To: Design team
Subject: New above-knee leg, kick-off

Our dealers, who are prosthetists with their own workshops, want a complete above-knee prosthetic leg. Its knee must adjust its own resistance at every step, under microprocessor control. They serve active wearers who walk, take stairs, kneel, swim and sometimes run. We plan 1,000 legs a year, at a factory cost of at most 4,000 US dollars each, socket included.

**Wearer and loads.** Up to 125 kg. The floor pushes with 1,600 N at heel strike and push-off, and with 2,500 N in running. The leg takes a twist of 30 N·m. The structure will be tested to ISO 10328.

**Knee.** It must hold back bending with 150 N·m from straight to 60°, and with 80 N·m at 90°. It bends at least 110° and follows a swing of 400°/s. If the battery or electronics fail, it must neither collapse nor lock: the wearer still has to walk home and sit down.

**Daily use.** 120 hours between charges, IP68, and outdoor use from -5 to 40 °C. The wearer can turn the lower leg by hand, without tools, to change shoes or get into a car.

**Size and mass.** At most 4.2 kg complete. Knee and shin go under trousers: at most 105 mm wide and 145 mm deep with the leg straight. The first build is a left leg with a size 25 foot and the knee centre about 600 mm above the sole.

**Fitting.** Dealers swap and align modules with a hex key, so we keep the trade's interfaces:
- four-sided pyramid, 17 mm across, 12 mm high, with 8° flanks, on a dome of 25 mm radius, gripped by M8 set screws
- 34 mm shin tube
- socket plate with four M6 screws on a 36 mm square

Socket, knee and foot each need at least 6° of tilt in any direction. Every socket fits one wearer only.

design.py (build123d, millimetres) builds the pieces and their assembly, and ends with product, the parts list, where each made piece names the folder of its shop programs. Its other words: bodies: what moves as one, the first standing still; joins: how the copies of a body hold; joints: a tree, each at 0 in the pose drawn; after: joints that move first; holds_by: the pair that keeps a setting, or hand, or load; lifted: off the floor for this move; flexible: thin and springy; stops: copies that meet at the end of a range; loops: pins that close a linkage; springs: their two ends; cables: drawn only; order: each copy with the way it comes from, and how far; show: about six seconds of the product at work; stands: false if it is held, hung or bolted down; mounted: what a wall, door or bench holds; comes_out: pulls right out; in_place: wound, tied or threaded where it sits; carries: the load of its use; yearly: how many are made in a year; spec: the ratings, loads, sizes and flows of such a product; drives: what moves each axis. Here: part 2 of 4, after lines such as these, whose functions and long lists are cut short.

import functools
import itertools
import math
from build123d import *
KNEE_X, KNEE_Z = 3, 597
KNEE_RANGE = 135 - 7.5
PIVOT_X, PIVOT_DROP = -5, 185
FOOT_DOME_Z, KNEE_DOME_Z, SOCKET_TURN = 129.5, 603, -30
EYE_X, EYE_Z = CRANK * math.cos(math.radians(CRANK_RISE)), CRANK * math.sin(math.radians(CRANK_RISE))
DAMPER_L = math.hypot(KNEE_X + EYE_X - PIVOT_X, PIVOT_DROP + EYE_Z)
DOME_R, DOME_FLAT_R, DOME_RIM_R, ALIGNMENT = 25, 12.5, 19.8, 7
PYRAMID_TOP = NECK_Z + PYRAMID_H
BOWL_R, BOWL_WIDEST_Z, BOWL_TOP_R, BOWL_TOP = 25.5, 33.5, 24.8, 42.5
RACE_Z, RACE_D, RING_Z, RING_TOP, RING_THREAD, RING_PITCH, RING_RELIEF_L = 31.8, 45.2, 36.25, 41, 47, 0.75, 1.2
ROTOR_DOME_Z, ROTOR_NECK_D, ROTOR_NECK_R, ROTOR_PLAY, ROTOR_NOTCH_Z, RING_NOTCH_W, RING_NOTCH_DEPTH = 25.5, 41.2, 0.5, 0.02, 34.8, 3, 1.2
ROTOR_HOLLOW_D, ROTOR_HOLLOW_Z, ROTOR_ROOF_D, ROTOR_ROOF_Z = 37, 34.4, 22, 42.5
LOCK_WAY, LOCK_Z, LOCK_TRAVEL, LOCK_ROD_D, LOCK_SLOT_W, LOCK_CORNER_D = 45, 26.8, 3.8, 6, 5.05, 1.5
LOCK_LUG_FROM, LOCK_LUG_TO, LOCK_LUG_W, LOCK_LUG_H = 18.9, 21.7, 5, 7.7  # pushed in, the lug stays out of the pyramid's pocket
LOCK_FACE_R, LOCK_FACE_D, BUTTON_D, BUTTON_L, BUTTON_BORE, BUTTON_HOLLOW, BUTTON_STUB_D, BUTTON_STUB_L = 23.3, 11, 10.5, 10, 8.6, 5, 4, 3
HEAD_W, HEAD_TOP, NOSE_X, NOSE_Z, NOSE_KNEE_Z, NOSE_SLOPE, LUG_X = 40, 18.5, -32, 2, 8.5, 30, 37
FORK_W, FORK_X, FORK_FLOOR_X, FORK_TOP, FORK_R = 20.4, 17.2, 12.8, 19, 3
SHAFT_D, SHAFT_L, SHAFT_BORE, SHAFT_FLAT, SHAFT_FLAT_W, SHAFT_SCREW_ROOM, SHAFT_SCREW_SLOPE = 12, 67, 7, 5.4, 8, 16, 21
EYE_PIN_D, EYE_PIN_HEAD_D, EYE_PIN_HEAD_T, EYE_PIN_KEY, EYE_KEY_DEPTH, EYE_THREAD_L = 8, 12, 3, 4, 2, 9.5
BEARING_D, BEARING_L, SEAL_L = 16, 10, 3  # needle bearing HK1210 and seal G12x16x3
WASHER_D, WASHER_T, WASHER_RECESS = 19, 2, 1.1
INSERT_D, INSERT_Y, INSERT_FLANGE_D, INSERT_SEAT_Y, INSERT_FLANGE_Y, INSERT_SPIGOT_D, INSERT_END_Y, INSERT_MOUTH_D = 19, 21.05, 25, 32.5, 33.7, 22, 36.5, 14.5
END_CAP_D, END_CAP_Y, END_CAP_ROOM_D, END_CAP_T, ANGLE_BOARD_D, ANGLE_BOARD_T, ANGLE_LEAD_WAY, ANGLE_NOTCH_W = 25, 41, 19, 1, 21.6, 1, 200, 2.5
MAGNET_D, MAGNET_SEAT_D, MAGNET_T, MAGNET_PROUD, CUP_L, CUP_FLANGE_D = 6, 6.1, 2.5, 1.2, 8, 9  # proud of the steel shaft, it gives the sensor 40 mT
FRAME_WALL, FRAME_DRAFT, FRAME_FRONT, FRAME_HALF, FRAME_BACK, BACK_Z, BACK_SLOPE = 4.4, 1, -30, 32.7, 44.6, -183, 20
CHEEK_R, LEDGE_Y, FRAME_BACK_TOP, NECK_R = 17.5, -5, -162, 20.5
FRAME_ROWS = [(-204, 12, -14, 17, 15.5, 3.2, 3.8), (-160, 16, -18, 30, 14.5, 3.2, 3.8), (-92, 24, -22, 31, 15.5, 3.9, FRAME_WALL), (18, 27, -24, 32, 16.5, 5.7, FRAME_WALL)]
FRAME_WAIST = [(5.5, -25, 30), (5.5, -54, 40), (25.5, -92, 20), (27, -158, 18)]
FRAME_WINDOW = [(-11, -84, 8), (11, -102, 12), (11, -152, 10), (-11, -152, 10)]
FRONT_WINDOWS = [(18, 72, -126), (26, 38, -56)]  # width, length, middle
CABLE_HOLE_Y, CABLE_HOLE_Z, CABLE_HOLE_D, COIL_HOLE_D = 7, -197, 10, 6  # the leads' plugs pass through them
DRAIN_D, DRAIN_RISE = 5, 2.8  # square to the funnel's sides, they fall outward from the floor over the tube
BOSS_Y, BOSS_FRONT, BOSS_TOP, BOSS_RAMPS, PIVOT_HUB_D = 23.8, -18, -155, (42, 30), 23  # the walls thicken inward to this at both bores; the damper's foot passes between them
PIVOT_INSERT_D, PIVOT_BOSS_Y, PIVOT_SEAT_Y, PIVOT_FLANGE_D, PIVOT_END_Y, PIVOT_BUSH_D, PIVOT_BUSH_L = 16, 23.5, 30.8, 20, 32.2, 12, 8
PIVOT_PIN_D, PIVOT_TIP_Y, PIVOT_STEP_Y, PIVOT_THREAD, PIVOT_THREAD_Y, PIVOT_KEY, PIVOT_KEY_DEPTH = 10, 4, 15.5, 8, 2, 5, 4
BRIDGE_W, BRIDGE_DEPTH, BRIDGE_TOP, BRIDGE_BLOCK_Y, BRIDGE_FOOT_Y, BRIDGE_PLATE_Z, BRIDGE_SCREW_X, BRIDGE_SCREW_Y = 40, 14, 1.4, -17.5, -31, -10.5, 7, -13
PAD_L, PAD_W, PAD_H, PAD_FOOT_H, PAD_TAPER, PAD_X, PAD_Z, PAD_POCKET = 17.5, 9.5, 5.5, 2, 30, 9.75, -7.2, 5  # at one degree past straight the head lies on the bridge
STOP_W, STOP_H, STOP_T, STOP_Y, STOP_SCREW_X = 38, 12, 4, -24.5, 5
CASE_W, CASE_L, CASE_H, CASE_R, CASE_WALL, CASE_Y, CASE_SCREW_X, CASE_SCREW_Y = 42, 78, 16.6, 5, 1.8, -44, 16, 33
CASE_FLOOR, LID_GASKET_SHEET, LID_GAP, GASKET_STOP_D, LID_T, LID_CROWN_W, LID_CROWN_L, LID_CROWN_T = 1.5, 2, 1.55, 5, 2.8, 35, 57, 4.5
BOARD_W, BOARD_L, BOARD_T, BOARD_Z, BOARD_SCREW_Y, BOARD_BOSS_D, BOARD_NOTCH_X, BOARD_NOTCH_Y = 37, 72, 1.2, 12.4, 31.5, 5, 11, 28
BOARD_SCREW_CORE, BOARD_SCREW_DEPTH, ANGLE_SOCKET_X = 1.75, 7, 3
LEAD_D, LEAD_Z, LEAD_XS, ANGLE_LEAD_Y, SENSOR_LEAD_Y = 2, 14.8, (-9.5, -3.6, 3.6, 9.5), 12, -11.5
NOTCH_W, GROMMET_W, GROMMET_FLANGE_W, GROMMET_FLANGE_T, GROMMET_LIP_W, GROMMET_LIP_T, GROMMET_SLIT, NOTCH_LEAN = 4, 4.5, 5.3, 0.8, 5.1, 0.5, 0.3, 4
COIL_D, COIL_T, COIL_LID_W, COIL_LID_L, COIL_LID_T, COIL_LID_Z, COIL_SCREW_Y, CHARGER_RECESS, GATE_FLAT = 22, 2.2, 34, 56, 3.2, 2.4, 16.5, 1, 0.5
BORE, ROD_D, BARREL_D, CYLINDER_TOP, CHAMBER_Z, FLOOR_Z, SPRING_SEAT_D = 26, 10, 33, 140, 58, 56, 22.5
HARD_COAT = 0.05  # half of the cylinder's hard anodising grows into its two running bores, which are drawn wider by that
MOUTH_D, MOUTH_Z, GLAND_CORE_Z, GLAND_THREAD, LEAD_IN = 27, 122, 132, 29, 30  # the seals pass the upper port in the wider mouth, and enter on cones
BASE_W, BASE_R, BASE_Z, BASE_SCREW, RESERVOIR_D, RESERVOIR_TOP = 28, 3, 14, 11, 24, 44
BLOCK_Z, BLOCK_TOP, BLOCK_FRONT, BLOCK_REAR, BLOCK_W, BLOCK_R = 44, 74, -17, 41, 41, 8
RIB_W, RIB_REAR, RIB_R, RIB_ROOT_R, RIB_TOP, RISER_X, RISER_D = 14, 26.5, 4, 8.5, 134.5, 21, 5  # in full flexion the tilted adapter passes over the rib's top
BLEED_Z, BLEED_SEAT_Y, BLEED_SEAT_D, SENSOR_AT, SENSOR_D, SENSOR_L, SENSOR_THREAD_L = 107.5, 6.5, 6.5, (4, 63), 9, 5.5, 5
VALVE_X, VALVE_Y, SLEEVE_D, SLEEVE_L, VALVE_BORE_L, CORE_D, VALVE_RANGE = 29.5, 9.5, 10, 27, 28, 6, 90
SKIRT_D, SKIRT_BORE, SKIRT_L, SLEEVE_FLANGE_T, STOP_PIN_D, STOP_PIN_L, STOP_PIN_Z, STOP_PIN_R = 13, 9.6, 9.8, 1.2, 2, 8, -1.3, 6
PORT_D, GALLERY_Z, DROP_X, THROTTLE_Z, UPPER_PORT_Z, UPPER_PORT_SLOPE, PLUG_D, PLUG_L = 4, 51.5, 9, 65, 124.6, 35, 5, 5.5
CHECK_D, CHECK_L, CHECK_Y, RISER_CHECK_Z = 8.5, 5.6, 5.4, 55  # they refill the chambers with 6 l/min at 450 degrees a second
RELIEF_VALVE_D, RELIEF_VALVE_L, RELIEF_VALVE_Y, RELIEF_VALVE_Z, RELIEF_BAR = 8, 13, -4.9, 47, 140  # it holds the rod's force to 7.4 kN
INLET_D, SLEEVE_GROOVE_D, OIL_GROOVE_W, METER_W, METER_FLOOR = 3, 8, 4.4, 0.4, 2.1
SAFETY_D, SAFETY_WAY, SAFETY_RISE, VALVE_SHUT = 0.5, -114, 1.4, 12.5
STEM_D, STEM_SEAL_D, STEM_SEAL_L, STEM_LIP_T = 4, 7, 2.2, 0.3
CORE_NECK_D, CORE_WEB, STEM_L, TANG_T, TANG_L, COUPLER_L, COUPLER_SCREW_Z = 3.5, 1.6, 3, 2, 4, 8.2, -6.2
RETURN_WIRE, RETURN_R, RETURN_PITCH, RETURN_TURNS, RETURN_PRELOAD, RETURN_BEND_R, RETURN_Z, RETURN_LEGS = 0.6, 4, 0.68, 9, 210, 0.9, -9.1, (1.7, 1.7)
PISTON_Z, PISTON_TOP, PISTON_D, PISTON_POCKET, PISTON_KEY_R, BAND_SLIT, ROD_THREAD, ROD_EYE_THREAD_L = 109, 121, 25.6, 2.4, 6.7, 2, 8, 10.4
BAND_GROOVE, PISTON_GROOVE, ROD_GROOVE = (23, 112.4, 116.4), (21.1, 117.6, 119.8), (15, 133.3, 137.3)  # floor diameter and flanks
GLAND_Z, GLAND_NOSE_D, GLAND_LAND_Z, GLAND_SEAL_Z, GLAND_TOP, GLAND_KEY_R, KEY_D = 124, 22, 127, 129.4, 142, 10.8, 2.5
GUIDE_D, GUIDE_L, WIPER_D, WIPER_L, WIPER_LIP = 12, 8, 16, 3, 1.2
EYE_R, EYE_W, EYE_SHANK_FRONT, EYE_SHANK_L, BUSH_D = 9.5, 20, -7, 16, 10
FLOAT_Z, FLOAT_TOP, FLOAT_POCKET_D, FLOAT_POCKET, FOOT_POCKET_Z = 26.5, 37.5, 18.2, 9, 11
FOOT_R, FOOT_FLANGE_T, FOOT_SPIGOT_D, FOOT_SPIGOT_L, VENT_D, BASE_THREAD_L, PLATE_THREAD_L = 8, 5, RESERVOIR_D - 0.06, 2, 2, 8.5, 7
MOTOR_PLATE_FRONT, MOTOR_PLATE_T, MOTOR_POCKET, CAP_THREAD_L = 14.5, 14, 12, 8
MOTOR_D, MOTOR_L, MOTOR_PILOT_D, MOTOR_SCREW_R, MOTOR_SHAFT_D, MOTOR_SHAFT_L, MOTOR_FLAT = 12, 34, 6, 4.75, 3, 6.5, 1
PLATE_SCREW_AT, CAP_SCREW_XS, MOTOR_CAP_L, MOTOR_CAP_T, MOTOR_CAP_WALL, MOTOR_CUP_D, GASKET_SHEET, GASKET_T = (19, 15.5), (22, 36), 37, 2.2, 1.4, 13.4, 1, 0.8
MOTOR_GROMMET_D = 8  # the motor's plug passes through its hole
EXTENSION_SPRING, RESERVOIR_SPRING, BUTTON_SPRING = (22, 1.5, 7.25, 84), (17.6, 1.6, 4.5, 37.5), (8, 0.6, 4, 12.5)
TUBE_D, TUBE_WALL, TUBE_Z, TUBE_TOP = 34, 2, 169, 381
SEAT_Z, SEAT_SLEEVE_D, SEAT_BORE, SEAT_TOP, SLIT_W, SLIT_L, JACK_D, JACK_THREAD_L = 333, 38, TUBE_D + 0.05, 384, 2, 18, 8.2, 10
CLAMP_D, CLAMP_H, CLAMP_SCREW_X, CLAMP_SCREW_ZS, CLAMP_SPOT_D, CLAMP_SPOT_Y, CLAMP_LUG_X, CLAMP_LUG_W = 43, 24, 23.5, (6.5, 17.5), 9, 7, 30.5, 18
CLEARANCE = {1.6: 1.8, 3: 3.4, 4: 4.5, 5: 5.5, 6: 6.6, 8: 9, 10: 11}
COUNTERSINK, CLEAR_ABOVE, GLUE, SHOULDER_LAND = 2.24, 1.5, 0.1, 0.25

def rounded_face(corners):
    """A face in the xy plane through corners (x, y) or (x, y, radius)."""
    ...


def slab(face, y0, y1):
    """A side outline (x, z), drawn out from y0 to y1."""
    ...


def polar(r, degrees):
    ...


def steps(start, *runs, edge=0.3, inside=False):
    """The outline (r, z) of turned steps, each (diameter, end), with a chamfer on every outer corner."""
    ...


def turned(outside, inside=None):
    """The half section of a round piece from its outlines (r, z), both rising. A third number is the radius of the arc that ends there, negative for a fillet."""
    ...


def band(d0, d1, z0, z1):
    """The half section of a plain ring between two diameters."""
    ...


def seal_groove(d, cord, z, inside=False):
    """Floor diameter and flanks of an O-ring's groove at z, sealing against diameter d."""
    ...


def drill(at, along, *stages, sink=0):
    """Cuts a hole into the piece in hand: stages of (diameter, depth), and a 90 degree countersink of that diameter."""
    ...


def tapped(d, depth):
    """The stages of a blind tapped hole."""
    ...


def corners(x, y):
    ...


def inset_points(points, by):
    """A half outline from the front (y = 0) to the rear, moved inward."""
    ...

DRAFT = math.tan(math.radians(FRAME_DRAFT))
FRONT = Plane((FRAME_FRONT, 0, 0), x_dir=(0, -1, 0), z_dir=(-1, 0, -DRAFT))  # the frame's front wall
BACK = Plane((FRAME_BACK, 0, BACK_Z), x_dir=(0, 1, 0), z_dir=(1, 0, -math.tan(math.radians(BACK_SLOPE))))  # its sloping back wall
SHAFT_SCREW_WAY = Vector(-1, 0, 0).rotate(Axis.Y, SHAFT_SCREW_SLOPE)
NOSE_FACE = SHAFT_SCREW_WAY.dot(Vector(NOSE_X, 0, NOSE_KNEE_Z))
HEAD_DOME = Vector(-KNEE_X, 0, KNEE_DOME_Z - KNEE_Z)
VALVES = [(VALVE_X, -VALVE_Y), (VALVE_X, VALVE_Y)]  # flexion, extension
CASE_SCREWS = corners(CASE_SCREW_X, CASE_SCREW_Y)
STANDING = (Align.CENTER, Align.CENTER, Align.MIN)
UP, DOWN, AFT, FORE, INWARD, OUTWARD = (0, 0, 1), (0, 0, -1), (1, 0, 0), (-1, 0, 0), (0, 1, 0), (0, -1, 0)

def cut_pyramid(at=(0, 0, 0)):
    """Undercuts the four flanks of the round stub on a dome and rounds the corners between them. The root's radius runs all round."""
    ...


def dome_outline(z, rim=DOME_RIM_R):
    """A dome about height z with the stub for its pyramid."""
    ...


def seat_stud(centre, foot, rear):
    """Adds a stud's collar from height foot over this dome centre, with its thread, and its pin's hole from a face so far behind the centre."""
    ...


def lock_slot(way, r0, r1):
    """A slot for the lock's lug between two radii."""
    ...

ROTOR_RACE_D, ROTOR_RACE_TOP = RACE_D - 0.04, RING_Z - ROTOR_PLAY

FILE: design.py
ROTOR = ([*steps(RACE_Z, (ROTOR_RACE_D, ROTOR_RACE_TOP), edge=0.2), (ROTOR_NECK_D / 2 + ROTOR_NECK_R, ROTOR_RACE_TOP), (ROTOR_NECK_D / 2, ROTOR_RACE_TOP + ROTOR_NECK_R, -ROTOR_NECK_R),
          *dome_outline(ROTOR_DOME_Z, ROTOR_NECK_D / 2)],
         [(ROTOR_HOLLOW_D / 2, RACE_Z), (ROTOR_HOLLOW_D / 2, ROTOR_HOLLOW_Z), (ROTOR_ROOF_D / 2, ROTOR_ROOF_Z), (0, ROTOR_ROOF_Z), (0, ROTOR_DOME_Z + PYRAMID_TOP)])


def make_adapter_rotor():
    with BuildPart() as rotor:
        revolve(turned(*ROTOR), Axis.Z)
        cut_pyramid((0, 0, ROTOR_DOME_Z))
        extrude(Pos(0, 0, RACE_Z) * lock_slot(LOCK_WAY - SOCKET_TURN, DOME_FLAT_R, BOWL_R), ROTOR_NOTCH_Z - RACE_Z, mode=Mode.SUBTRACT)
    return rotor.part


RING_BORE = ROTOR_NECK_D + 0.2
RING = steps(RING_Z, (RING_THREAD, RING_TOP)), [(RING_BORE / 2 + 0.4, RING_Z), (RING_BORE / 2, RING_Z + 0.4), (RING_BORE / 2, RING_TOP - 1.5), (RING_BORE / 2 + 1.4, RING_TOP)]


def make_adapter_ring():
    with BuildPart() as retainer:
        revolve(turned(*RING), Axis.Z)
        with Locations((0, 0, RING_TOP)):  # notches for the ring spanner
            Box(2 * RING_THREAD, RING_NOTCH_W, 2 * RING_NOTCH_DEPTH, mode=Mode.SUBTRACT)
    return retainer.part


BUTTON_Z = LOCK_FACE_R + LOCK_TRAVEL
LOCK_ROD = steps(LOCK_LUG_FROM, (2 * LOCK_LUG_H, LOCK_LUG_TO), (LOCK_ROD_D - 0.05, BUTTON_Z + BUTTON_HOLLOW), (BUTTON_STUB_D - 0.05, BUTTON_Z + BUTTON_HOLLOW + BUTTON_STUB_L), edge=0.2)


def lock_lug_outline():
    with BuildSketch() as outline:
        Circle(LOCK_ROD_D / 2 - 0.025)
        Rectangle(LOCK_LUG_H + 1, LOCK_LUG_W, align=(Align.MIN, Align.CENTER))
    return outline.face()


def make_lock_rod():
    """Its flat lug stands up through the housing's slot into the rotor's notch."""
    with BuildPart() as rod:
        revolve(turned(LOCK_ROD), Axis.Z)
        extrude(lock_lug_outline(), 2 * BUTTON_Z, mode=Mode.INTERSECT)
    return rod.part


BUTTON = ([(BUTTON_D / 2, 0), (BUTTON_D / 2, BUTTON_L - 1.5), (BUTTON_D / 2 - 1.5, BUTTON_L, 1.5)],
          [(BUTTON_BORE / 2, 0), (BUTTON_BORE / 2, BUTTON_HOLLOW), (BUTTON_STUB_D / 2, BUTTON_HOLLOW), (BUTTON_STUB_D / 2, BUTTON_L - 1.5), (0, BUTTON_L - 1.5), (0, BUTTON_L)])


def make_button():
    with BuildPart() as button:
        revolve(turned(*BUTTON), Axis.Z)
    return button.part


def coil_spring(spring, length):
    with BuildPart() as coil:
        revolve(band(spring[0] - 2 * spring[1], spring[0], 0, length), Axis.Z)
    return coil.part


def make_button_spring():
    return coil_spring(BUTTON_SPRING, LOCK_TRAVEL + BUTTON_HOLLOW)


# ======== Knee head, shaft and bearings


def head_outline():
    """The head from the side. The facet under its lugs lands flat on the flexion stop."""
    turn = Rot(0, -KNEE_RANGE, 0)
    low, high = ((turn * Pos(FRONT.from_local_coords((0, y, BRIDGE_PLATE_Z - STOP_T)) - Vector(KNEE_X, 0, 0))).position for y in (STOP_Y - STOP_H / 2, STOP_Y + STOP_H / 2))
    rear = low + (high - low) * ((LUG_X - low.X) / (high.X - low.X))
    brow = NOSE_X + (HEAD_TOP - NOSE_KNEE_Z) * math.tan(math.radians(NOSE_SLOPE))
    return rounded_face([(NOSE_X, NOSE_Z, 1), (NOSE_X, NOSE_KNEE_Z, 2), (brow, HEAD_TOP), (LUG_X - 3.5, HEAD_TOP), (LUG_X, HEAD_TOP - 4, 4), (LUG_X, rear.Z, 4),
                         (high.X, high.Z, 6), (3, -12, 11), (-12, -9, 7), (-12, NOSE_Z, 4.5)])


WASHER_Y = HEAD_W / 2 - WASHER_RECESS


def make_knee_head():
    with BuildPart() as head:
        add(slab(head_outline(), -HEAD_W / 2, HEAD_W / 2))
        seat_stud(HEAD_DOME, HEAD_TOP - HEAD_DOME.Z, FORK_FLOOR_X - HEAD_DOME.X)
        with BuildSketch(Plane.YZ.offset(FORK_X)):  # the fork for the rod eye
            Rectangle(FORK_W, 4 * HEAD_TOP)
        extrude(amount=LUG_X, mode=Mode.SUBTRACT)
        with BuildSketch(Plane.YZ.offset(FORK_FLOOR_X)):
            with Locations((0, FORK_TOP - 25)):
                RectangleRounded(FORK_W, 50, FORK_R)
        extrude(amount=FORK_X - FORK_FLOOR_X, mode=Mode.SUBTRACT)
        for hand in (1, -1):
            drill((0, hand * HEAD_W / 2, 0), (0, -hand, 0), (WASHER_D + 0.2, WASHER_RECESS))  # the greased washer lies in it while the head goes in
            drill((0, hand * WASHER_Y, 0), (0, -hand, 0), (SHAFT_D, HEAD_W / 2), sink=SHAFT_D + 1)
            drill((EYE_X, hand * HEAD_W / 2, EYE_Z), (0, -hand, 0), (EYE_PIN_HEAD_D + 0.2, EYE_PIN_HEAD_T), (EYE_PIN_D, HEAD_W / 2))
        drill(SHAFT_SCREW_WAY * NOSE_FACE, -SHAFT_SCREW_WAY, (CLEARANCE[5], SHAFT_SCREW_ROOM), (5, NOSE_FACE))
    return head.part


SHAFT = steps(-SHAFT_L / 2, (SHAFT_D - 0.02, SHAFT_L / 2), edge=0.6), steps(-SHAFT_L / 2, (SHAFT_BORE, SHAFT_L / 2), inside=True)


def make_knee_shaft():
    with BuildPart() as shaft:
        revolve(turned(*SHAFT), Axis.Z)
        with Locations((SHAFT_FLAT + SHAFT_D / 2, 0, 0)):  # the set screw's flat
            Box(SHAFT_D, SHAFT_D, SHAFT_FLAT_W, mode=Mode.SUBTRACT)
    return shaft.part


KNEE_INSERT = (steps(INSERT_Y, (INSERT_D - GLUE, INSERT_SEAT_Y), (INSERT_FLANGE_D, INSERT_FLANGE_Y), (INSERT_SPIGOT_D - GLUE, INSERT_END_Y)),
               steps(INSERT_Y, (BEARING_D - 0.02, INSERT_Y + SEAL_L + BEARING_L), (INSERT_MOUTH_D, INSERT_END_Y), inside=True))


def make_knee_insert():
    with BuildPart() as insert:
        revolve(turned(*KNEE_INSERT), Axis.Z)
    return insert.part


def make_thrust_washer():
    with BuildPart() as washer:
        revolve(band(SHAFT_D + 0.3, WASHER_D, 0, WASHER_T), Axis.Z)
    return washer.part


END_CAP = ([(END_CAP_D / 2, INSERT_FLANGE_Y), (END_CAP_D / 2, END_CAP_Y - 0.3), (END_CAP_D / 2 - 0.3, END_CAP_Y)],
           steps(INSERT_FLANGE_Y, (INSERT_SPIGOT_D, INSERT_END_Y + ANGLE_BOARD_T), (END_CAP_ROOM_D, END_CAP_Y - END_CAP_T), (0, END_CAP_Y), inside=True))
ANGLE_LEAD_Z = (INSERT_END_Y + ANGLE_BOARD_T + END_CAP_Y - END_CAP_T) / 2


def make_bearing_cap():
    with BuildPart() as cap:
        revolve(turned(*END_CAP), Axis.Z)
    return cap.part


def make_sensor_cap():
    with BuildPart() as cap:
        revolve(turned(*END_CAP), Axis.Z)
        with BuildSketch(Plane.YZ):  # the lead is laid in this notch and potted
            with Locations((0, INSERT_FLANGE_Y)):
                SlotCenterToCenter(2 * (ANGLE_LEAD_Z - INSERT_FLANGE_Y) - 0.2, ANGLE_NOTCH_W, rotation=90)
        extrude(amount=END_CAP_D, mode=Mode.SUBTRACT)
    return cap.part


MAGNET_CUP = steps(0, (SHAFT_BORE - 0.06, CUP_L - MAGNET_PROUD), (CUP_FLANGE_D, CUP_L), edge=0.15), [(0, 0), (0, CUP_L - MAGNET_T), (MAGNET_SEAT_D / 2, CUP_L - MAGNET_T), (MAGNET_SEAT_D / 2, CUP_L)]


def make_magnet_cup():
    with BuildPart() as cup:
        revolve(turned(*MAGNET_CUP), Axis.Z)
    return cup.part


def make_angle_board():
    with BuildPart() as board:
        with BuildSketch():
            Circle(ANGLE_BOARD_D / 2)
        extrude(amount=ANGLE_BOARD_T)
    return board.part


def hex_socket(top, across, depth):
    """A key socket in the face at this height, with chip room under it."""
    drill((0, 0, top), DOWN, (across, depth + 1))
    extrude(Pos(0, 0, top) * rounded_face([polar(across / math.sqrt(3), way) for way in range(0, 360, 60)]), -depth, mode=Mode.SUBTRACT)


EYE_PIN_Y = HEAD_W / 2 - EYE_PIN_HEAD_T
EYE_PIN = steps(-EYE_PIN_Y, (EYE_PIN_D - 0.03, EYE_PIN_Y), (EYE_PIN_HEAD_D, HEAD_W / 2), edge=0.4)


def make_eye_pin():
    with BuildPart() as pin:
        revolve(turned(EYE_PIN), Axis.Z)
        hex_socket(HEAD_W / 2, EYE_PIN_KEY, EYE_KEY_DEPTH)
        drill((0, 0, -EYE_PIN_Y), UP, *tapped(5, EYE_THREAD_L))
    return pin.part


# ======== Frame and what is fixed to it


SLEEVE_Z, FRAME_FOOT, FRAME_NECK_Z, FRAME_FLOOR_Z = (z - KNEE_Z for z in (SEAT_Z, SEAT_Z + CLAMP_H, TUBE_TOP, SEAT_TOP))


def frame_section(z, half_outline, radius):
    return Pos(0, 0, z) * rounded_face([(x, y, radius) for x, y in half_outline + [(x, -y) for x, y in half_outline[::-1]]]).outer_wire()


def frame_outlines():
    """Height, half outline, corner radius, and wall at the sides and in front: from the tube's end to the knee."""
    flat = NECK_R * math.tan(math.radians(22.5))
    rows = [(FRAME_NECK_Z, [(-NECK_R, flat), (-flat, NECK_R), (flat, NECK_R), (NECK_R, flat)], NECK_R - 3, *FRAME_ROWS[0][-2:])]
    for z, front_half, side_from, side_to, back_half, *walls in FRAME_ROWS:
        front, half = FRAME_FRONT - z * DRAFT, FRAME_HALF + z * DRAFT
        back = FRAME_BACK + (min(z, FRAME_ROWS[1][0]) - BACK_Z) * math.tan(math.radians(BACK_SLOPE)) + max(z - FRAME_ROWS[1][0], 0) * DRAFT
        rows.append((z, [(front, front_half), (side_from, half), (side_to, half), (back, back_half)], 8, *walls))
    return rows


def frame_body():
    """The frame's tapered body before its scoop."""
    rows = [row[:3] for row in frame_outlines()]
    return Solid.make_loft([frame_section(*row) for row in [(FRAME_FOOT, *rows[0][1:]), *rows]], ruled=True)


def frame_bosses(hand):
    """One wall's bosses: round the knee's bore, and round the pivot's down to the funnel. Both run out in ramps."""
    outer, (upper, lower) = FRAME_HALF + 1, BOSS_RAMPS
    outlines = [[(BOSS_Y, end), (BOSS_Y, z), (outer, z + ramp), (outer, end)] for z, ramp, end in ((-CHEEK_R, -upper, 4 * CHEEK_R), (BOSS_TOP, lower, FRAME_NECK_Z))]
    return [Solid.extrude(Plane.YZ.offset(BOSS_FRONT) * rounded_face([(hand * y, z) for y, z in outline]), (KNEE_X + CHEEK_R + 0.5 - BOSS_FRONT, 0, 0)) for outline in outlines]


def frame_room():
    """The room in the frame. Its funnel stands on the floor over the tube."""
    sections = []
    for k, (z, outline, radius, wall, front_wall) in enumerate(frame_outlines()):
        front, side_from, side_to, back = inset_points([(outline[0][0], 0), *outline, (outline[-1][0], 0)], wall)[1:-1]
        if k:
            front, back = (outline[0][0] + front_wall, front[1]), (outline[-1][0] - FRAME_WALL, back[1])
        sections.append(frame_section(z + (FRAME_FLOOR_Z - FRAME_NECK_Z) * (k < 2), [front, side_from, side_to, back], radius - wall))
    return Solid.make_loft([*sections, Pos(0, 0, 2 * CHEEK_R) * sections[-1]], ruled=True).cut(*frame_bosses(1), *frame_bosses(-1))


def frame_scoop():
    """The side outline of all that is cut away over the ledge, round the cheeks and behind the damper."""
    ahead, behind = (FRONT.from_local_coords((0, LEDGE_Y, z)) for z in (40, -FRAME_WALL - 2))
    rear = KNEE_X + CHEEK_R
    return rounded_face([(ahead.X, ahead.Z), (behind.X, behind.Z), (-17, CHEEK_R, 12), (rear, CHEEK_R, CHEEK_R), (rear, -7, 14), *FRAME_WAIST,
                         (46, FRAME_BACK_TOP, 8), (90, FRAME_BACK_TOP), (90, 50), (ahead.X, 50)])


def front_windows():
    outlines = [Pos(0, middle) * rounded_face([(x, y, width / 2) for x, y in corners(width / 2, length / 2)]) for width, length, middle in FRONT_WINDOWS]
    return [Solid.extrude(FRONT.offset(-2 * FRAME_WALL) * outline, (-50, 0, 0)) for outline in outlines]


def frame_blank(stock=0):
    """The frame as it is cast, with this stock on the tube's seat and the pivot's hubs. Its windows lighten it and let the damper's heat out."""
    with BuildPart() as blank:
        add(frame_body())
        for hand in (1, -1):  # a hub round each of the pivot's bores
            add(Solid.make_cone(PIVOT_HUB_D / 2, PIVOT_HUB_D / 2 + 2, PIVOT_SEAT_Y + stock - BOSS_Y, Plane((PIVOT_X, hand * (PIVOT_SEAT_Y + stock), -PIVOT_DROP), z_dir=(0, -hand, 0))))
            fillet(blank.edges(Select.NEW), 1)
        revolve(band(0, SEAT_SLEEVE_D - 0.04 + 2 * stock, SLEEVE_Z - stock, FRAME_FOOT), Axis.Z)
        add(frame_room(), mode=Mode.SUBTRACT)
        drill((0, 0, SLEEVE_Z - stock), UP, (SEAT_BORE - 2 * stock, FRAME_NECK_Z - SLEEVE_Z))
        add([slab(outline, -50, 50) for outline in (frame_scoop(), rounded_face(FRAME_WINDOW))], mode=Mode.SUBTRACT)
        add(front_windows(), mode=Mode.SUBTRACT)
    return blank.part


BRIDGE_SCREWS = [(x, BRIDGE_SCREW_Y) for x in (-BRIDGE_SCREW_X, BRIDGE_SCREW_X)]

FRAME_THREADS = [*(((x, CASE_Y + y), FRONT) for x, y in CASE_SCREWS), *(((0, y), BACK) for y in (-COIL_SCREW_Y, COIL_SCREW_Y))]  # M3
# place on the wall, plane, diameter, countersink
FRAME_HOLES = [*((at, FRONT, CLEARANCE[5], COUNTERSINK * 5) for at in BRIDGE_SCREWS), *(((x, CABLE_HOLE_Z), FRONT, CABLE_HOLE_D, 0) for x in (-CABLE_HOLE_Y, CABLE_HOLE_Y)), ((0, 0), BACK, COIL_HOLE_D, 0)]
FUNNEL = Vector(0, FRAME_HALF + FRAME_ROWS[0][0] * DRAFT - NECK_R, FRAME_ROWS[0][0] - FRAME_NECK_Z).normalized()  # up its inner side
DRAINS = [((0, hand * (NECK_R + FUNNEL.Y * DRAIN_RISE), FRAME_NECK_Z + FUNNEL.Z * DRAIN_RISE), (0, -hand * FUNNEL.Z, FUNNEL.Y), 2 * FRAME_WALL) for hand in (1, -1)]  # mouth, way in, depth


def make_frame():  # an investment casting, aged to T6, with under 100 MPa at the relief valve's load
    with BuildPart() as frame:
        add(frame_blank())
        drill((0, 0, SLEEVE_Z), UP, (SEAT_BORE, 1), (JACK_D, FRAME_FLOOR_Z - SLEEVE_Z + 1), sink=SEAT_BORE + 1)
        with BuildSketch(Plane.YZ):  # the clamp closes this slit
            with Locations((0, SLEEVE_Z)):
                SlotOverall(2 * SLIT_L, SLIT_W, rotation=90)
        extrude(amount=NECK_R, mode=Mode.SUBTRACT)
        for hand in (1, -1):
            drill((KNEE_X, hand * (INSERT_SEAT_Y + 1), 0), (0, -hand, 0), (INSERT_FLANGE_D + 0.5, 1), (INSERT_D, 12))
            drill((PIVOT_X, hand * PIVOT_SEAT_Y, -PIVOT_DROP), (0, -hand, 0), (PIVOT_INSERT_D, 12))
        for mouth, way, depth in DRAINS:
            drill(mouth, way, (DRAIN_D, depth))
        for at, wall, d, sink in [*FRAME_HOLES, *((at, wall, 3, 0) for at, wall in FRAME_THREADS)]:
            drill(wall.from_local_coords(at), -wall.z_dir, (d, FRAME_WALL + 3), sink=sink)
    return frame.part


PIVOT_INSERT = (steps(PIVOT_BOSS_Y + 0.15, (PIVOT_INSERT_D - GLUE, PIVOT_SEAT_Y), (PIVOT_FLANGE_D, PIVOT_END_Y)),
                steps(PIVOT_BOSS_Y + 0.15, (PIVOT_BUSH_D, PIVOT_END_Y), inside=True))


def make_pivot_insert():
    with BuildPart() as insert:
        revolve(turned(*PIVOT_INSERT), Axis.Z)
    return insert.part


RELIEF_D, RELIEF_L = 6.6, 1.6  # behind an M8 x 1 thread
PIVOT_PIN = steps(PIVOT_TIP_Y, (PIVOT_THREAD, PIVOT_STEP_Y), (PIVOT_PIN_D - 0.03, PIVOT_END_Y), edge=0.4)
PIVOT_RELIEF = RELIEF_D, PIVOT_STEP_Y - RELIEF_L, PIVOT_STEP_Y


def make_pivot_pin():
    with BuildPart() as pin:
        revolve(turned(PIVOT_PIN), Axis.Z)
        revolve(band(RELIEF_D, PIVOT_PIN_D, *PIVOT_RELIEF[1:]), Axis.Z, mode=Mode.SUBTRACT)
        hex_socket(PIVOT_END_Y, PIVOT_KEY, PIVOT_KEY_DEPTH)
    return pin.part


def pad_outline(grow=0):
    return SlotOverall(PAD_L + 2 * grow, PAD_W + 2 * grow, mode=Mode.PRIVATE).face()


PAD_SEATS = [Plane((x, BRIDGE_TOP - PAD_POCKET, PAD_Z), x_dir=AFT, z_dir=INWARD) for x in (-PAD_X, PAD_X)]


def make_stop_bridge():
    pockets = [seat * pad_outline() for seat in PAD_SEATS]
    with BuildPart() as bridge:
        with BuildSketch(Plane.YZ):
            Polygon((BRIDGE_TOP, -0.4), (LEDGE_Y, -0.4), (LEDGE_Y, -FRAME_WALL), (BRIDGE_FOOT_Y, -FRAME_WALL), (BRIDGE_FOOT_Y, BRIDGE_PLATE_Z),
                    (BRIDGE_BLOCK_Y, BRIDGE_PLATE_Z), (BRIDGE_BLOCK_Y, -BRIDGE_DEPTH), (BRIDGE_TOP, -BRIDGE_DEPTH), align=None)
        extrude(amount=BRIDGE_W / 2, both=True)
        extrude(pockets, PAD_POCKET, dir=INWARD, mode=Mode.SUBTRACT)
        for hand in (1, -1):
            for x, y, d in BRIDGE_THREADS:
                drill((hand * x, y, -FRAME_WALL), DOWN, (d, BRIDGE_DEPTH))
    return bridge.part


BRIDGE_THREADS = [(BRIDGE_SCREW_X, BRIDGE_SCREW_Y, 5), (STOP_SCREW_X, STOP_Y, 3)]


def make_extension_pad():
    """Polyurethane of 95 Shore A. Its foot grips the pocket, and its taper leaves it room to swell."""
    outline = pad_outline(0.2)
    with BuildPart() as pad:
        extrude(outline, PAD_FOOT_H)
        extrude(Pos(0, 0, PAD_FOOT_H) * outline, PAD_H - PAD_FOOT_H, taper=PAD_TAPER)
    return pad.part


def make_flexion_stop():
    with BuildPart() as stop:
        with BuildSketch():
            RectangleRounded(STOP_W, STOP_H, 2)
        extrude(amount=STOP_T)
        for x in (-STOP_SCREW_X, STOP_SCREW_X):
            drill((x, 0, STOP_T), DOWN, (CLEARANCE[3], STOP_T), sink=COUNTERSINK * 3)
    return stop.part


def clamp_outline():
    """The lugs' flanks leave the ring on its tangents, so the screws pull on the band and don't fold the lugs."""
    radius, half = CLAMP_D / 2, CLAMP_LUG_W / 2
    x, y = polar(radius, math.degrees(math.atan2(half, CLAMP_LUG_X) + math.acos(radius / math.hypot(CLAMP_LUG_X, half))))
    with BuildSketch() as outline:
        with BuildLine():
            Polyline((x, -y), (CLAMP_LUG_X, -half), (CLAMP_LUG_X, half), (x, y))
            ThreePointArc((x, y), (-radius, 0), (x, -y))
        make_face()
        fillet(outline.vertices().group_by(Axis.X)[-1], 1)
    return outline.face()


def make_tube_clamp():
    with BuildPart() as clamp:
        extrude(clamp_outline(), CLAMP_H)
        drill((0, 0, CLAMP_H), DOWN, (SEAT_SLEEVE_D, CLAMP_H), sink=SEAT_SLEEVE_D + 0.8)
        Box(CLAMP_D, SLIT_W, CLAMP_H, align=(Align.MIN, Align.CENTER, Align.MIN), mode=Mode.SUBTRACT)
        for z in CLAMP_SCREW_ZS:
            drill((CLAMP_SCREW_X, CLAMP_D / 2, z), OUTWARD, (CLAMP_SPOT_D, CLAMP_D / 2 - CLAMP_SPOT_Y), (CLEARANCE[5], CLAMP_D / 2), (5, CLAMP_D))
    return clamp.part


# ======== Damper


def barrel_outline():
    """The barrel with the rib that holds the riser to the upper chamber."""
    with BuildSketch() as outline:
        Circle(BARREL_D / 2)
        Rectangle(RIB_REAR, RIB_W, align=(Align.MIN, Align.CENTER))
        fillet(outline.vertices().filter_by_position(Axis.X, 10, RIB_REAR - 1), RIB_ROOT_R)
        fillet(outline.vertices().group_by(Axis.X)[-1], RIB_R)
    return outline.face()


def block_outline(front=BLOCK_FRONT, radius=-BLOCK_FRONT):
    return rounded_face([(front, -BLOCK_W / 2, radius), (BLOCK_REAR, -BLOCK_W / 2, BLOCK_R), (BLOCK_REAR, BLOCK_W / 2, BLOCK_R), (front, BLOCK_W / 2, radius)])


# The cross drillings, each closed by a plug: mouth, way in, depth
GALLERIES = [
    ((BLOCK_REAR, -VALVE_Y, THROTTLE_Z), FORE, BLOCK_REAR - 5),  # lower chamber to the flexion valve
    ((BLOCK_REAR, VALVE_Y, THROTTLE_Z), FORE, BLOCK_REAR - RISER_X),  # extension valve ...
    ((RISER_X, BLOCK_W / 2, THROTTLE_Z), OUTWARD, BLOCK_W / 2),  # ... to the riser
    ((VALVE_X, BLOCK_W / 2, GALLERY_Z), OUTWARD, BLOCK_W / 2 + VALVE_Y),  # both valves' outlets ...
    ((BLOCK_REAR, 0, GALLERY_Z), FORE, BLOCK_REAR - DROP_X + 2.5),  # ... to the riser's check valve and the reservoir
]
GLAND_THREAD_Z, FILL_THREAD_L, FILL_PLUG_L = GLAND_CORE_Z + 1.6, 7.5, 6
CONE_L, HONED_BORE, HONED_RESERVOIR = 0.5 / math.tan(math.radians(LEAD_IN)), BORE + HARD_COAT, RESERVOIR_D + HARD_COAT
MAIN_BORE = [(SPRING_SEAT_D / 2, FLOOR_Z), (SPRING_SEAT_D / 2, CHAMBER_Z), (HONED_BORE / 2, CHAMBER_Z), (HONED_BORE / 2, MOUTH_Z - CONE_L), (MOUTH_D / 2, MOUTH_Z), (MOUTH_D / 2, GLAND_CORE_Z - CONE_L),
             (GLAND_THREAD / 2 - 0.5, GLAND_CORE_Z), (GLAND_THREAD / 2 - 0.5, GLAND_THREAD_Z), (GLAND_THREAD / 2, GLAND_THREAD_Z), (GLAND_THREAD / 2, CYLINDER_TOP)]
# The seats in the chamber's floor, whose shoulders take the pressure: y, diameter, shoulder
FLOOR_SEATS = [(CHECK_Y, CHECK_D, FLOOR_Z - CHECK_L), (RELIEF_VALVE_Y, RELIEF_VALVE_D, RELIEF_VALVE_Z)]
# The upper chamber's port is drilled through the bore's mouth into the riser: start, way, depth
PORT_WAY = Vector(1, 0, 0).rotate(Axis.Y, UPPER_PORT_SLOPE)
UPPER_PORT = Vector(MOUTH_D / 2, 0, UPPER_PORT_Z) - PORT_WAY * PORT_D, PORT_WAY, (RISER_X - MOUTH_D / 2) / PORT_WAY.X + PORT_D
BLEED = Plane((RISER_X, -BLEED_SEAT_Y, BLEED_Z), z_dir=OUTWARD)
SENSOR = Plane((SENSOR_AT[0], -BLOCK_W / 2, SENSOR_AT[1]), z_dir=OUTWARD)


def make_cylinder():
    with BuildPart() as cylinder:
        with BuildSketch(Plane.XY.offset(BASE_Z)):
            RectangleRounded(BASE_W, BASE_W, BASE_R)
        extrude(amount=BLOCK_Z - BASE_Z)
        extrude(Pos(0, 0, BLOCK_Z) * block_outline(), BLOCK_TOP - BLOCK_Z)
        extrude(Pos(0, 0, BLOCK_TOP) * barrel_outline(), RIB_TOP - BLOCK_TOP)
        revolve(band(0, BARREL_D, RIB_TOP, CYLINDER_TOP), Axis.Z)
        revolve(turned(MAIN_BORE), Axis.Z, mode=Mode.SUBTRACT)
        drill((0, 0, BASE_Z), UP, (HONED_RESERVOIR, RESERVOIR_TOP - BASE_Z), sink=RESERVOIR_D + 1.2)
        drill((DROP_X, 0, RESERVOIR_TOP), UP, (PORT_D, GALLERY_Z - RESERVOIR_TOP))
        for y, d, shoulder in FLOOR_SEATS:
            drill((0, y, FLOOR_Z), DOWN, (d, FLOOR_Z - shoulder), (RISER_D, FLOOR_Z - RESERVOIR_TOP))
        drill((RISER_X, 0, RIB_TOP), DOWN, (6, FILL_THREAD_L), (RISER_D, RIB_TOP - BLOCK_Z))
        drill((RISER_X, 0, BLOCK_Z), UP, (CHECK_D, RISER_CHECK_Z + CHECK_L - BLOCK_Z), sink=CHECK_D + 1)
        drill(*UPPER_PORT[:2], (PORT_D, UPPER_PORT[2]))
        drill(BLEED.offset(1).origin, INWARD, (BLEED_SEAT_D, 1), (3, BLEED_SEAT_Y + 1))
        drill(SENSOR.origin, INWARD, (5, BLOCK_W / 2 - 10))
        for x, y in VALVES:
            drill((x, y, BLOCK_Z), UP, (SKIRT_D + 0.2, SLEEVE_FLANGE_T))
            drill((x, y, BLOCK_Z + SLEEVE_FLANGE_T), UP, (SLEEVE_D, VALVE_BORE_L - SLEEVE_FLANGE_T), sink=SLEEVE_D + 0.6)
        for mouth, way, depth in GALLERIES:
            drill(mouth, way, (PLUG_D, PLUG_L), (PORT_D, depth))
        for x, y in corners(BASE_SCREW, BASE_SCREW):
            drill((x, y, BASE_Z), UP, *tapped(3, BASE_THREAD_L))
        for hand in (1, -1):
            drill((PLATE_SCREW_AT[0], hand * PLATE_SCREW_AT[1], BLOCK_Z), UP, *tapped(3, PLATE_THREAD_L))
    return cylinder.part


RISER_PLUG_L, RISER_PLUG_PORT_Z, RISER_SEAL_Z = RISER_CHECK_Z - BLOCK_Z, GALLERY_Z - BLOCK_Z, 2.8
RISER_PLUG = steps(0, (CHECK_D - 0.06, RISER_PLUG_L), edge=0.2), [(0, 0), (0, RISER_PLUG_PORT_Z - 2.5), (RISER_D / 2, RISER_PLUG_PORT_Z - 2.5), (RISER_D / 2, RISER_PLUG_L)]
RISER_PLUG_GROOVES = [seal_groove(CHECK_D, 1, RISER_SEAL_Z), (CHECK_D - 1.7, RISER_PLUG_PORT_Z - OIL_GROOVE_W / 2, RISER_PLUG_PORT_Z + OIL_GROOVE_W / 2)]


def make_riser_plug():
    """It stands on the motor plate and backs the riser's check valve; the gallery's oil passes round and through it."""
    with BuildPart() as plug:
        revolve(turned(*RISER_PLUG), Axis.Z)
        for d, low, high in RISER_PLUG_GROOVES:
            revolve(band(d, CHECK_D + 1, low, high), Axis.Z, mode=Mode.SUBTRACT)
        drill((-CHECK_D / 2, 0, RISER_PLUG_PORT_Z), AFT, (PORT_D, CHECK_D + 1))
    return plug.part


def make_cylinder_foot():
    flange = BASE_Z - FOOT_FLANGE_T
    with BuildPart() as foot:
        with BuildSketch(Plane.XY.offset(flange)):
            RectangleRounded(BASE_W, BASE_W, BASE_R)
        extrude(amount=FOOT_FLANGE_T)
        with BuildSketch(Plane.XZ):
            Circle(FOOT_R)
            Rectangle(2 * FOOT_R, flange, align=(Align.CENTER, Align.MIN))
        extrude(amount=PIVOT_BOSS_Y, both=True)
        revolve(band(0, FOOT_SPIGOT_D, BASE_Z, BASE_Z + FOOT_SPIGOT_L), Axis.Z)
        for hand in (1, -1):  # the pins are fixed here and turn in the frame's wall, which then carries no moment
            drill((0, hand * PIVOT_BOSS_Y, 0), (0, -hand, 0), (PIVOT_PIN_D, PIVOT_BOSS_Y - PIVOT_STEP_Y), (PIVOT_THREAD, PIVOT_BOSS_Y - PIVOT_THREAD_Y), (PIVOT_THREAD - 1, PIVOT_BOSS_Y), sink=PIVOT_PIN_D + 0.6)
        drill((0, 0, BASE_Z + FOOT_SPIGOT_L), DOWN, (FLOAT_POCKET_D, BASE_Z + FOOT_SPIGOT_L - FOOT_POCKET_Z), (VENT_D, BASE_Z + FOOT_SPIGOT_L + FOOT_R + 1))
        for x, y in corners(BASE_SCREW, BASE_SCREW):
            drill((x, y, BASE_Z), DOWN, (CLEARANCE[3], FOOT_FLANGE_T))
    return foot.part


GLAND = (steps(GLAND_Z, (GLAND_NOSE_D, GLAND_LAND_Z), (MOUTH_D - 0.05, GLAND_THREAD_Z + 0.4), (GLAND_THREAD, CYLINDER_TOP), (BARREL_D, GLAND_TOP)),
         steps(GLAND_Z, (GUIDE_D, GLAND_Z + GUIDE_L), (ROD_D + 0.1, GLAND_TOP - WIPER_L), (WIPER_D, GLAND_TOP), inside=True))
GLAND_GROOVE, GLAND_RELIEF = seal_groove(MOUTH_D, 2, GLAND_SEAL_Z), (GLAND_THREAD - 1.4, CYLINDER_TOP - RELIEF_L, CYLINDER_TOP)


def make_gland():
    with BuildPart() as gland:
        revolve(turned(*GLAND), Axis.Z)
        for d, low, high in (GLAND_GROOVE, GLAND_RELIEF):
            revolve(band(d, GLAND_THREAD + 1, low, high), Axis.Z, mode=Mode.SUBTRACT)
        revolve(band(0, *ROD_GROOVE), Axis.Z, mode=Mode.SUBTRACT)
        for y in (-GLAND_KEY_R, GLAND_KEY_R):  # for the pin spanner
            drill((0, y, GLAND_TOP), DOWN, (KEY_D, 3))
    return gland.part


PISTON = steps(PISTON_Z, (PISTON_D, PISTON_TOP)), [(SPRING_SEAT_D / 2, PISTON_Z), (SPRING_SEAT_D / 2, PISTON_Z + PISTON_POCKET), (ROD_THREAD / 2, PISTON_Z + PISTON_POCKET), (ROD_THREAD / 2, PISTON_TOP)]


def make_piston():
    with BuildPart() as piston:
        revolve(turned(*PISTON), Axis.Z)
        for d, low, high in (BAND_GROOVE, PISTON_GROOVE):
            revolve(band(d, BORE + 1, low, high), Axis.Z, mode=Mode.SUBTRACT)
        for y in (-PISTON_KEY_R, PISTON_KEY_R):  # a pin spanner here, against the eye, tightens both of the rod's threads
            drill((0, y, PISTON_Z + PISTON_POCKET), UP, (KEY_D, 3))
    return piston.part


ROD_TOP = DAMPER_L - EYE_SHANK_L
ROD = steps(PISTON_Z + PISTON_POCKET - 1, (ROD_THREAD, PISTON_TOP), (ROD_D - 0.03, ROD_TOP), (ROD_THREAD, ROD_TOP + ROD_EYE_THREAD_L), edge=0.4)
ROD_RELIEFS = [(RELIEF_D, PISTON_TOP - RELIEF_L, PISTON_TOP), (RELIEF_D, ROD_TOP, ROD_TOP + RELIEF_L)]


def make_piston_rod():
    with BuildPart() as rod:
        revolve(turned(ROD), Axis.Z)
        for d, low, high in ROD_RELIEFS:
            revolve(band(d, ROD_D, low, high), Axis.Z, mode=Mode.SUBTRACT)
    return rod.part


def eye_outline():
    with BuildSketch() as outline:
        Circle(EYE_R)
        with Locations((EYE_SHANK_FRONT, 0)):
            Rectangle(EYE_R - EYE_SHANK_FRONT, EYE_SHANK_L, align=(Align.MIN, Align.MAX))
        fillet(outline.vertices().filter_by_position(Axis.Y, -EYE_R, -1), 6)
    return outline.face()


def make_rod_eye():
    with BuildPart() as eye:
        add(slab(eye_outline(), -EYE_W / 2, EYE_W / 2))
        drill((0, -EYE_W / 2, 0), INWARD, (BUSH_D, EYE_W), sink=BUSH_D + 0.6)
        drill((0, 0, -EYE_SHANK_L), UP, (ROD_THREAD, EYE_SHANK_L))
    return eye.part


def make_extension_spring():
    return coil_spring(EXTENSION_SPRING, PISTON_Z + PISTON_POCKET - FLOOR_Z)


FLOAT_SEAL_Z = FLOAT_TOP - 2.4
FLOAT = steps(FLOAT_Z, (RESERVOIR_D - 0.08, FLOAT_TOP), edge=0.4), [(FLOAT_POCKET_D / 2, FLOAT_Z), (FLOAT_POCKET_D / 2, FLOAT_Z + FLOAT_POCKET), (0, FLOAT_Z + FLOAT_POCKET), (0, FLOAT_TOP)]
FLOAT_GROOVE = seal_groove(RESERVOIR_D, 1.5, FLOAT_SEAL_Z)


def make_reservoir_piston():
    with BuildPart() as piston:
        revolve(turned(*FLOAT), Axis.Z)
        revolve(band(FLOAT_GROOVE[0], RESERVOIR_D + 1, *FLOAT_GROOVE[1:]), Axis.Z, mode=Mode.SUBTRACT)
    return piston.part


def make_reservoir_spring():
    return coil_spring(RESERVOIR_SPRING, FLOAT_Z + FLOAT_POCKET - FOOT_POCKET_Z)


OUTLET_Z, INLET_Z = GALLERY_Z - BLOCK_Z, THROTTLE_Z - BLOCK_Z
SLEEVE = (steps(-SKIRT_L, (SKIRT_D, SLEEVE_FLANGE_T), (SLEEVE_D + 0.03, SLEEVE_L)),
          steps(-SKIRT_L, (SKIRT_BORE, 0), (STEM_SEAL_D, STEM_SEAL_L), (CORE_D, SLEEVE_L), edge=0.15, inside=True))  # pressed in, it closes by 0.01 on the core
SLEEVE_GROOVES = [(SLEEVE_GROOVE_D, z - OIL_GROOVE_W / 2, z + OIL_GROOVE_W / 2) for z in (OUTLET_Z, INLET_Z)]
SAFETY_ORIFICE = Vector(*polar(SLEEVE_GROOVE_D / 2, SAFETY_WAY), INLET_Z + SAFETY_RISE), Vector(*polar(-1, SAFETY_WAY))  # clear of the metering slit, it opens into the core's slot


def make_valve_sleeve():
    with BuildPart() as sleeve:
        revolve(turned(*SLEEVE), Axis.Z)
        with Locations((-STOP_PIN_D / 2, -STOP_PIN_D / 2, 0)):  # the core's pin swings in this gap: along x the ports are shut, along y open
            Box(SKIRT_D, SKIRT_D, SKIRT_L, align=(Align.MIN, Align.MIN, Align.MAX), mode=Mode.SUBTRACT)
        drill((0, -SLEEVE_D / 2, OUTLET_Z), INWARD, (PORT_D, SLEEVE_D + 1))
        drill((-SLEEVE_D / 2, 0, INLET_Z), AFT, (INLET_D, SLEEVE_D + 1))  # two ports face each other, so the pressure puts no side load on the core
        drill(*SAFETY_ORIFICE, (SAFETY_D, SLEEVE_GROOVE_D - CORE_D))
        for d, low, high in SLEEVE_GROOVES:
            revolve(band(d, SLEEVE_D + 1, low, high), Axis.Z, mode=Mode.SUBTRACT)
    return sleeve.part


STEM_TOP, CORE_L = STEM_SEAL_L + 0.4, VALVE_BORE_L - 0.2
CORE = steps(-STEM_L - TANG_L, (STEM_D, STEM_TOP), (CORE_D - 0.02, CORE_L), edge=0.2)
CORE_NECK = CORE_NECK_D, *SLEEVE_GROOVES[0][1:]
CORE_SLOT_Z = OUTLET_Z - INLET_D / 2


def make_valve_core():
    with BuildPart() as core:
        revolve(turned(CORE), Axis.Z)
        revolve(band(CORE_NECK_D, SLEEVE_D, *CORE_NECK[1:]), Axis.Z, mode=Mode.SUBTRACT)
        for hand in (1, -1):  # the slots face the ports when open, and have passed them at 60 degrees
            with BuildSketch(Plane.YZ.offset(hand * CORE_WEB / 2)):
                with Locations((0, CORE_SLOT_Z + CORE_L / 2)):
                    SlotOverall(CORE_L, INLET_D, rotation=90)
            extrude(amount=hand * CORE_D, mode=Mode.SUBTRACT)
            with Locations((hand * (METER_FLOOR + CORE_D / 2), 0, INLET_Z)):  # this slit then meters the stance's flow, and ends at 76 degrees
                Box(CORE_D, SLEEVE_D, METER_W, mode=Mode.SUBTRACT)
        with Locations(*((hand * (TANG_T + CORE_D) / 2, 0, -STEM_L - TANG_L) for hand in (1, -1))):
            Box(CORE_D, SLEEVE_D, 2 * TANG_L, mode=Mode.SUBTRACT)
        drill((0, STEM_D / 2, STOP_PIN_Z), OUTWARD, (STOP_PIN_D - 0.02, STEM_D + 1))
    return core.part


# Where a return spring's coil starts and ends, for its lower leg to lie on the skirt and its upper leg on the pin
RETURN_START = math.degrees(math.acos((RETURN_WIRE / 2 - STOP_PIN_D / 2 - RETURN_BEND_R) / (RETURN_R + RETURN_BEND_R)))
RETURN_END = math.degrees(math.asin((STOP_PIN_D + RETURN_WIRE) / 2 / math.hypot(RETURN_R, RETURN_BEND_R)) - math.atan2(RETURN_BEND_R, RETURN_R))
RETURN_WOUND = 360 * RETURN_TURNS + RETURN_END - RETURN_START
DIAGONAL = Plane((0, 0, 0), z_dir=(1, -1, 0))


def return_wire():
    """The shutting spring's wire, from the skirt to the pin."""
    coil = Location((0, 0, RETURN_Z), (0, 0, RETURN_START)) * Edge.make_helix(RETURN_PITCH, RETURN_PITCH * RETURN_WOUND / 360, RETURN_R)
    heel = Vector(*polar(RETURN_R + RETURN_BEND_R, RETURN_START), RETURN_Z) + Vector(RETURN_BEND_R, 0, -0.025)
    bends = [Edge.make_tangent_arc(coil @ 0, -(coil % 0), heel), Edge.make_tangent_arc(coil @ 1, coil % 1, coil @ 1 + (coil % 1 + Vector(UP)) * RETURN_BEND_R)]
    lower, upper = (Edge.make_line(bend @ 1 + bend % 1 * leg, bend @ 1) for bend, leg in zip(bends, RETURN_LEGS))
    return [lower, bends[0], coil, bends[1], upper]


def make_shutting_spring():
    """It shuts the flexion valve down to its safety orifice, and keeps the play of coupler and gears on one side."""
    lower, heel, coil, toe, upper = return_wire()
    with BuildPart() as spring:
        revolve(band(2 * RETURN_R - RETURN_WIRE, 2 * RETURN_R + RETURN_WIRE, (coil @ 0).Z - RETURN_WIRE / 2, (coil @ 1).Z + RETURN_WIRE / 2), Axis.Z)  # its coils as one ring
        for edge in (lower, heel, toe, upper):
            sweep(Face(Wire.make_circle(RETURN_WIRE / 2, Plane(edge @ 0, z_dir=edge % 0))), edge, is_frenet=True)
    return spring.part


def make_opening_spring():
    """Wound the other way, it holds the extension valve open."""
    shutting = make_shutting_spring()
    with BuildPart() as spring:
        mirror(shutting, DIAGONAL)
    return spring.part


COUPLER = steps(-COUPLER_L, (CORE_D, 0), edge=0.2), [(MOTOR_SHAFT_D / 2, -COUPLER_L), (MOTOR_SHAFT_D / 2, -0.3), (MOTOR_SHAFT_D / 2 + 0.3, 0)]
COUPLER_SLOT_W, COUPLER_SLOT_L = TANG_T + 0.1, TANG_L + 0.2


def make_coupler():
    with BuildPart() as coupler:
        revolve(turned(*COUPLER), Axis.Z)
        Box(COUPLER_SLOT_W, SLEEVE_D, 2 * COUPLER_SLOT_L, mode=Mode.SUBTRACT)
        drill((CORE_D / 2, 0, COUPLER_SCREW_Z), FORE, (2, CORE_D / 2))
    return coupler.part


def motor_plate_outline():
    return block_outline(MOTOR_PLATE_FRONT, 1.5)


def make_motor_plate():
    with BuildPart() as plate:
        extrude(motor_plate_outline(), MOTOR_PLATE_T)
        for x, y in VALVES:  # the sleeves' skirts pilot the plate
            drill((x, y, MOTOR_PLATE_T), DOWN, (SKIRT_D + 0.1, MOTOR_POCKET), (MOTOR_PILOT_D + 0.1, MOTOR_PLATE_T), sink=SKIRT_D + 1.1)
            for hand in (1, -1):
                drill((x + hand * MOTOR_SCREW_R, y, 0), UP, (CLEARANCE[1.6], MOTOR_PLATE_T))
        for hand in (1, -1):
            drill((PLATE_SCREW_AT[0], hand * PLATE_SCREW_AT[1], 0), UP, (CLEARANCE[3], MOTOR_PLATE_T), sink=COUNTERSINK * 3)
        for x in CAP_SCREW_XS:
            drill((x, 0, 0), UP, *tapped(3, CAP_THREAD_L))
    return plate.part


def make_motor_gasket():
    with BuildPart() as gasket:
        extrude(motor_plate_outline(), GASKET_SHEET)
        for x, y in VALVES:
            drill((x, y, 0), UP, (MOTOR_CUP_D, GASKET_SHEET))
        for x in CAP_SCREW_XS:
            drill((x, 0, 0), UP, (GASKET_STOP_D + 0.2, GASKET_SHEET))
    return gasket.part


CUP_DRAFT = 0.7


def motor_cup(inset):
    """One of the cap's two cups, hanging under z = 0, or the room in it."""
    depth, r = MOTOR_CAP_L - inset, MOTOR_CUP_D / 2 + 0.1 + MOTOR_CAP_WALL - inset
    tip = r - depth * math.tan(math.radians(CUP_DRAFT))
    return Solid.revolve(turned([(tip - 0.6, -depth), (tip, 0.6 - depth), (r, 0)]), 360, Axis.Z)


def make_motor_cap():
    with BuildPart() as cap:
        extrude(motor_plate_outline(), -MOTOR_CAP_T)
        for x, y in VALVES:
            add(Pos(x, y) * motor_cup(0))
            add(Pos(x, y) * motor_cup(MOTOR_CAP_WALL), mode=Mode.SUBTRACT)
            drill((x, y, -MOTOR_CAP_L), UP, (MOTOR_GROMMET_D, 2 * MOTOR_CAP_WALL))
        for x in CAP_SCREW_XS:
            with Locations((x, 0, 0)):  # it stops on these, with the gasket squeezed by a fifth
                Cylinder(GASKET_STOP_D / 2, GASKET_T, align=STANDING)
            drill((x, 0, GASKET_T), DOWN, (CLEARANCE[3], MOTOR_CAP_T + GASKET_T))
    return cap.part


# ======== Electronics


def case_room_corners(land):
    """The case's inside from above: it steps round the four screw columns."""
    x, y, step_x, step_y = CASE_W / 2 - land, CASE_L / 2 - land, CASE_SCREW_X - 1.7 - land, CASE_SCREW_Y - 1.7 - land
    quarter = [(x, step_y, 1), (step_x, step_y, 1.7 + land), (step_x, y, 1)]
    half = quarter + [(-a, b, r) for a, b, r in quarter[::-1]]
    return half + [(-a, -b, r) for a, b, r in half]


def case_room(land):
    return rounded_face(case_room_corners(land))


def notch_outline(width, top):
    """A U round a lead, which widens toward the case's rim."""
    c, s = polar(1, NOTCH_LEAN)
    mouth, floor = ((width / 2 + y * s) / c for y in (top, -width / 2))
    return rounded_face([(-mouth, top), (-floor, -width / 2, width / 2), (floor, -width / 2, width / 2), (mouth, top)])

# Where the leads leave the case: z runs outward, y to the rim
CASE_LEADS = [*(Plane((x, -CASE_L / 2, LEAD_Z), x_dir=AFT, z_dir=OUTWARD) for x in LEAD_XS),
              Plane((-CASE_W / 2, ANGLE_LEAD_Y, LEAD_Z), x_dir=OUTWARD, z_dir=FORE), Plane((CASE_W / 2, SENSOR_LEAD_Y, LEAD_Z), x_dir=INWARD, z_dir=AFT)]
CASE_NOTCHES = [Solid.extrude(wall.offset(0.5) * notch_outline(NOTCH_W, NOTCH_W), -wall.z_dir * (CASE_WALL + 1.5)) for wall in CASE_LEADS]


def make_case():
    with BuildPart() as case:
        with BuildSketch(Plane.XY.offset(CASE_H)):
            RectangleRounded(CASE_W, CASE_L, CASE_R)
        extrude(amount=-CASE_H, taper=0.7)
        extrude(Pos(0, 0, CASE_H) * case_room(CASE_WALL), CASE_FLOOR - CASE_H, taper=0.7, mode=Mode.SUBTRACT)
        fillet(case.faces().filter_by(Plane.XY).sort_by(Axis.Z)[1].edges(), 0.6)
        for y in (-BOARD_SCREW_Y, BOARD_SCREW_Y):
            with Locations((0, y, CASE_FLOOR)):
                Cone(BOARD_BOSS_D / 2 + 0.15, BOARD_BOSS_D / 2, BOARD_Z - CASE_FLOOR, align=STANDING)
            drill((0, y, BOARD_Z), DOWN, (BOARD_SCREW_CORE, BOARD_SCREW_DEPTH))
        with Locations(*CASE_SCREWS):
            with Locations((0, 0, CASE_H)):  # the lid stops on these, with the gasket squeezed by a fifth
                Cylinder(GASKET_STOP_D / 2, LID_GAP, align=STANDING)
            Cone(CLEARANCE[3] / 2 + 0.2, CLEARANCE[3] / 2, CASE_H + LID_GAP, align=STANDING, mode=Mode.SUBTRACT)
        add(CASE_NOTCHES, mode=Mode.SUBTRACT)
    return case.part
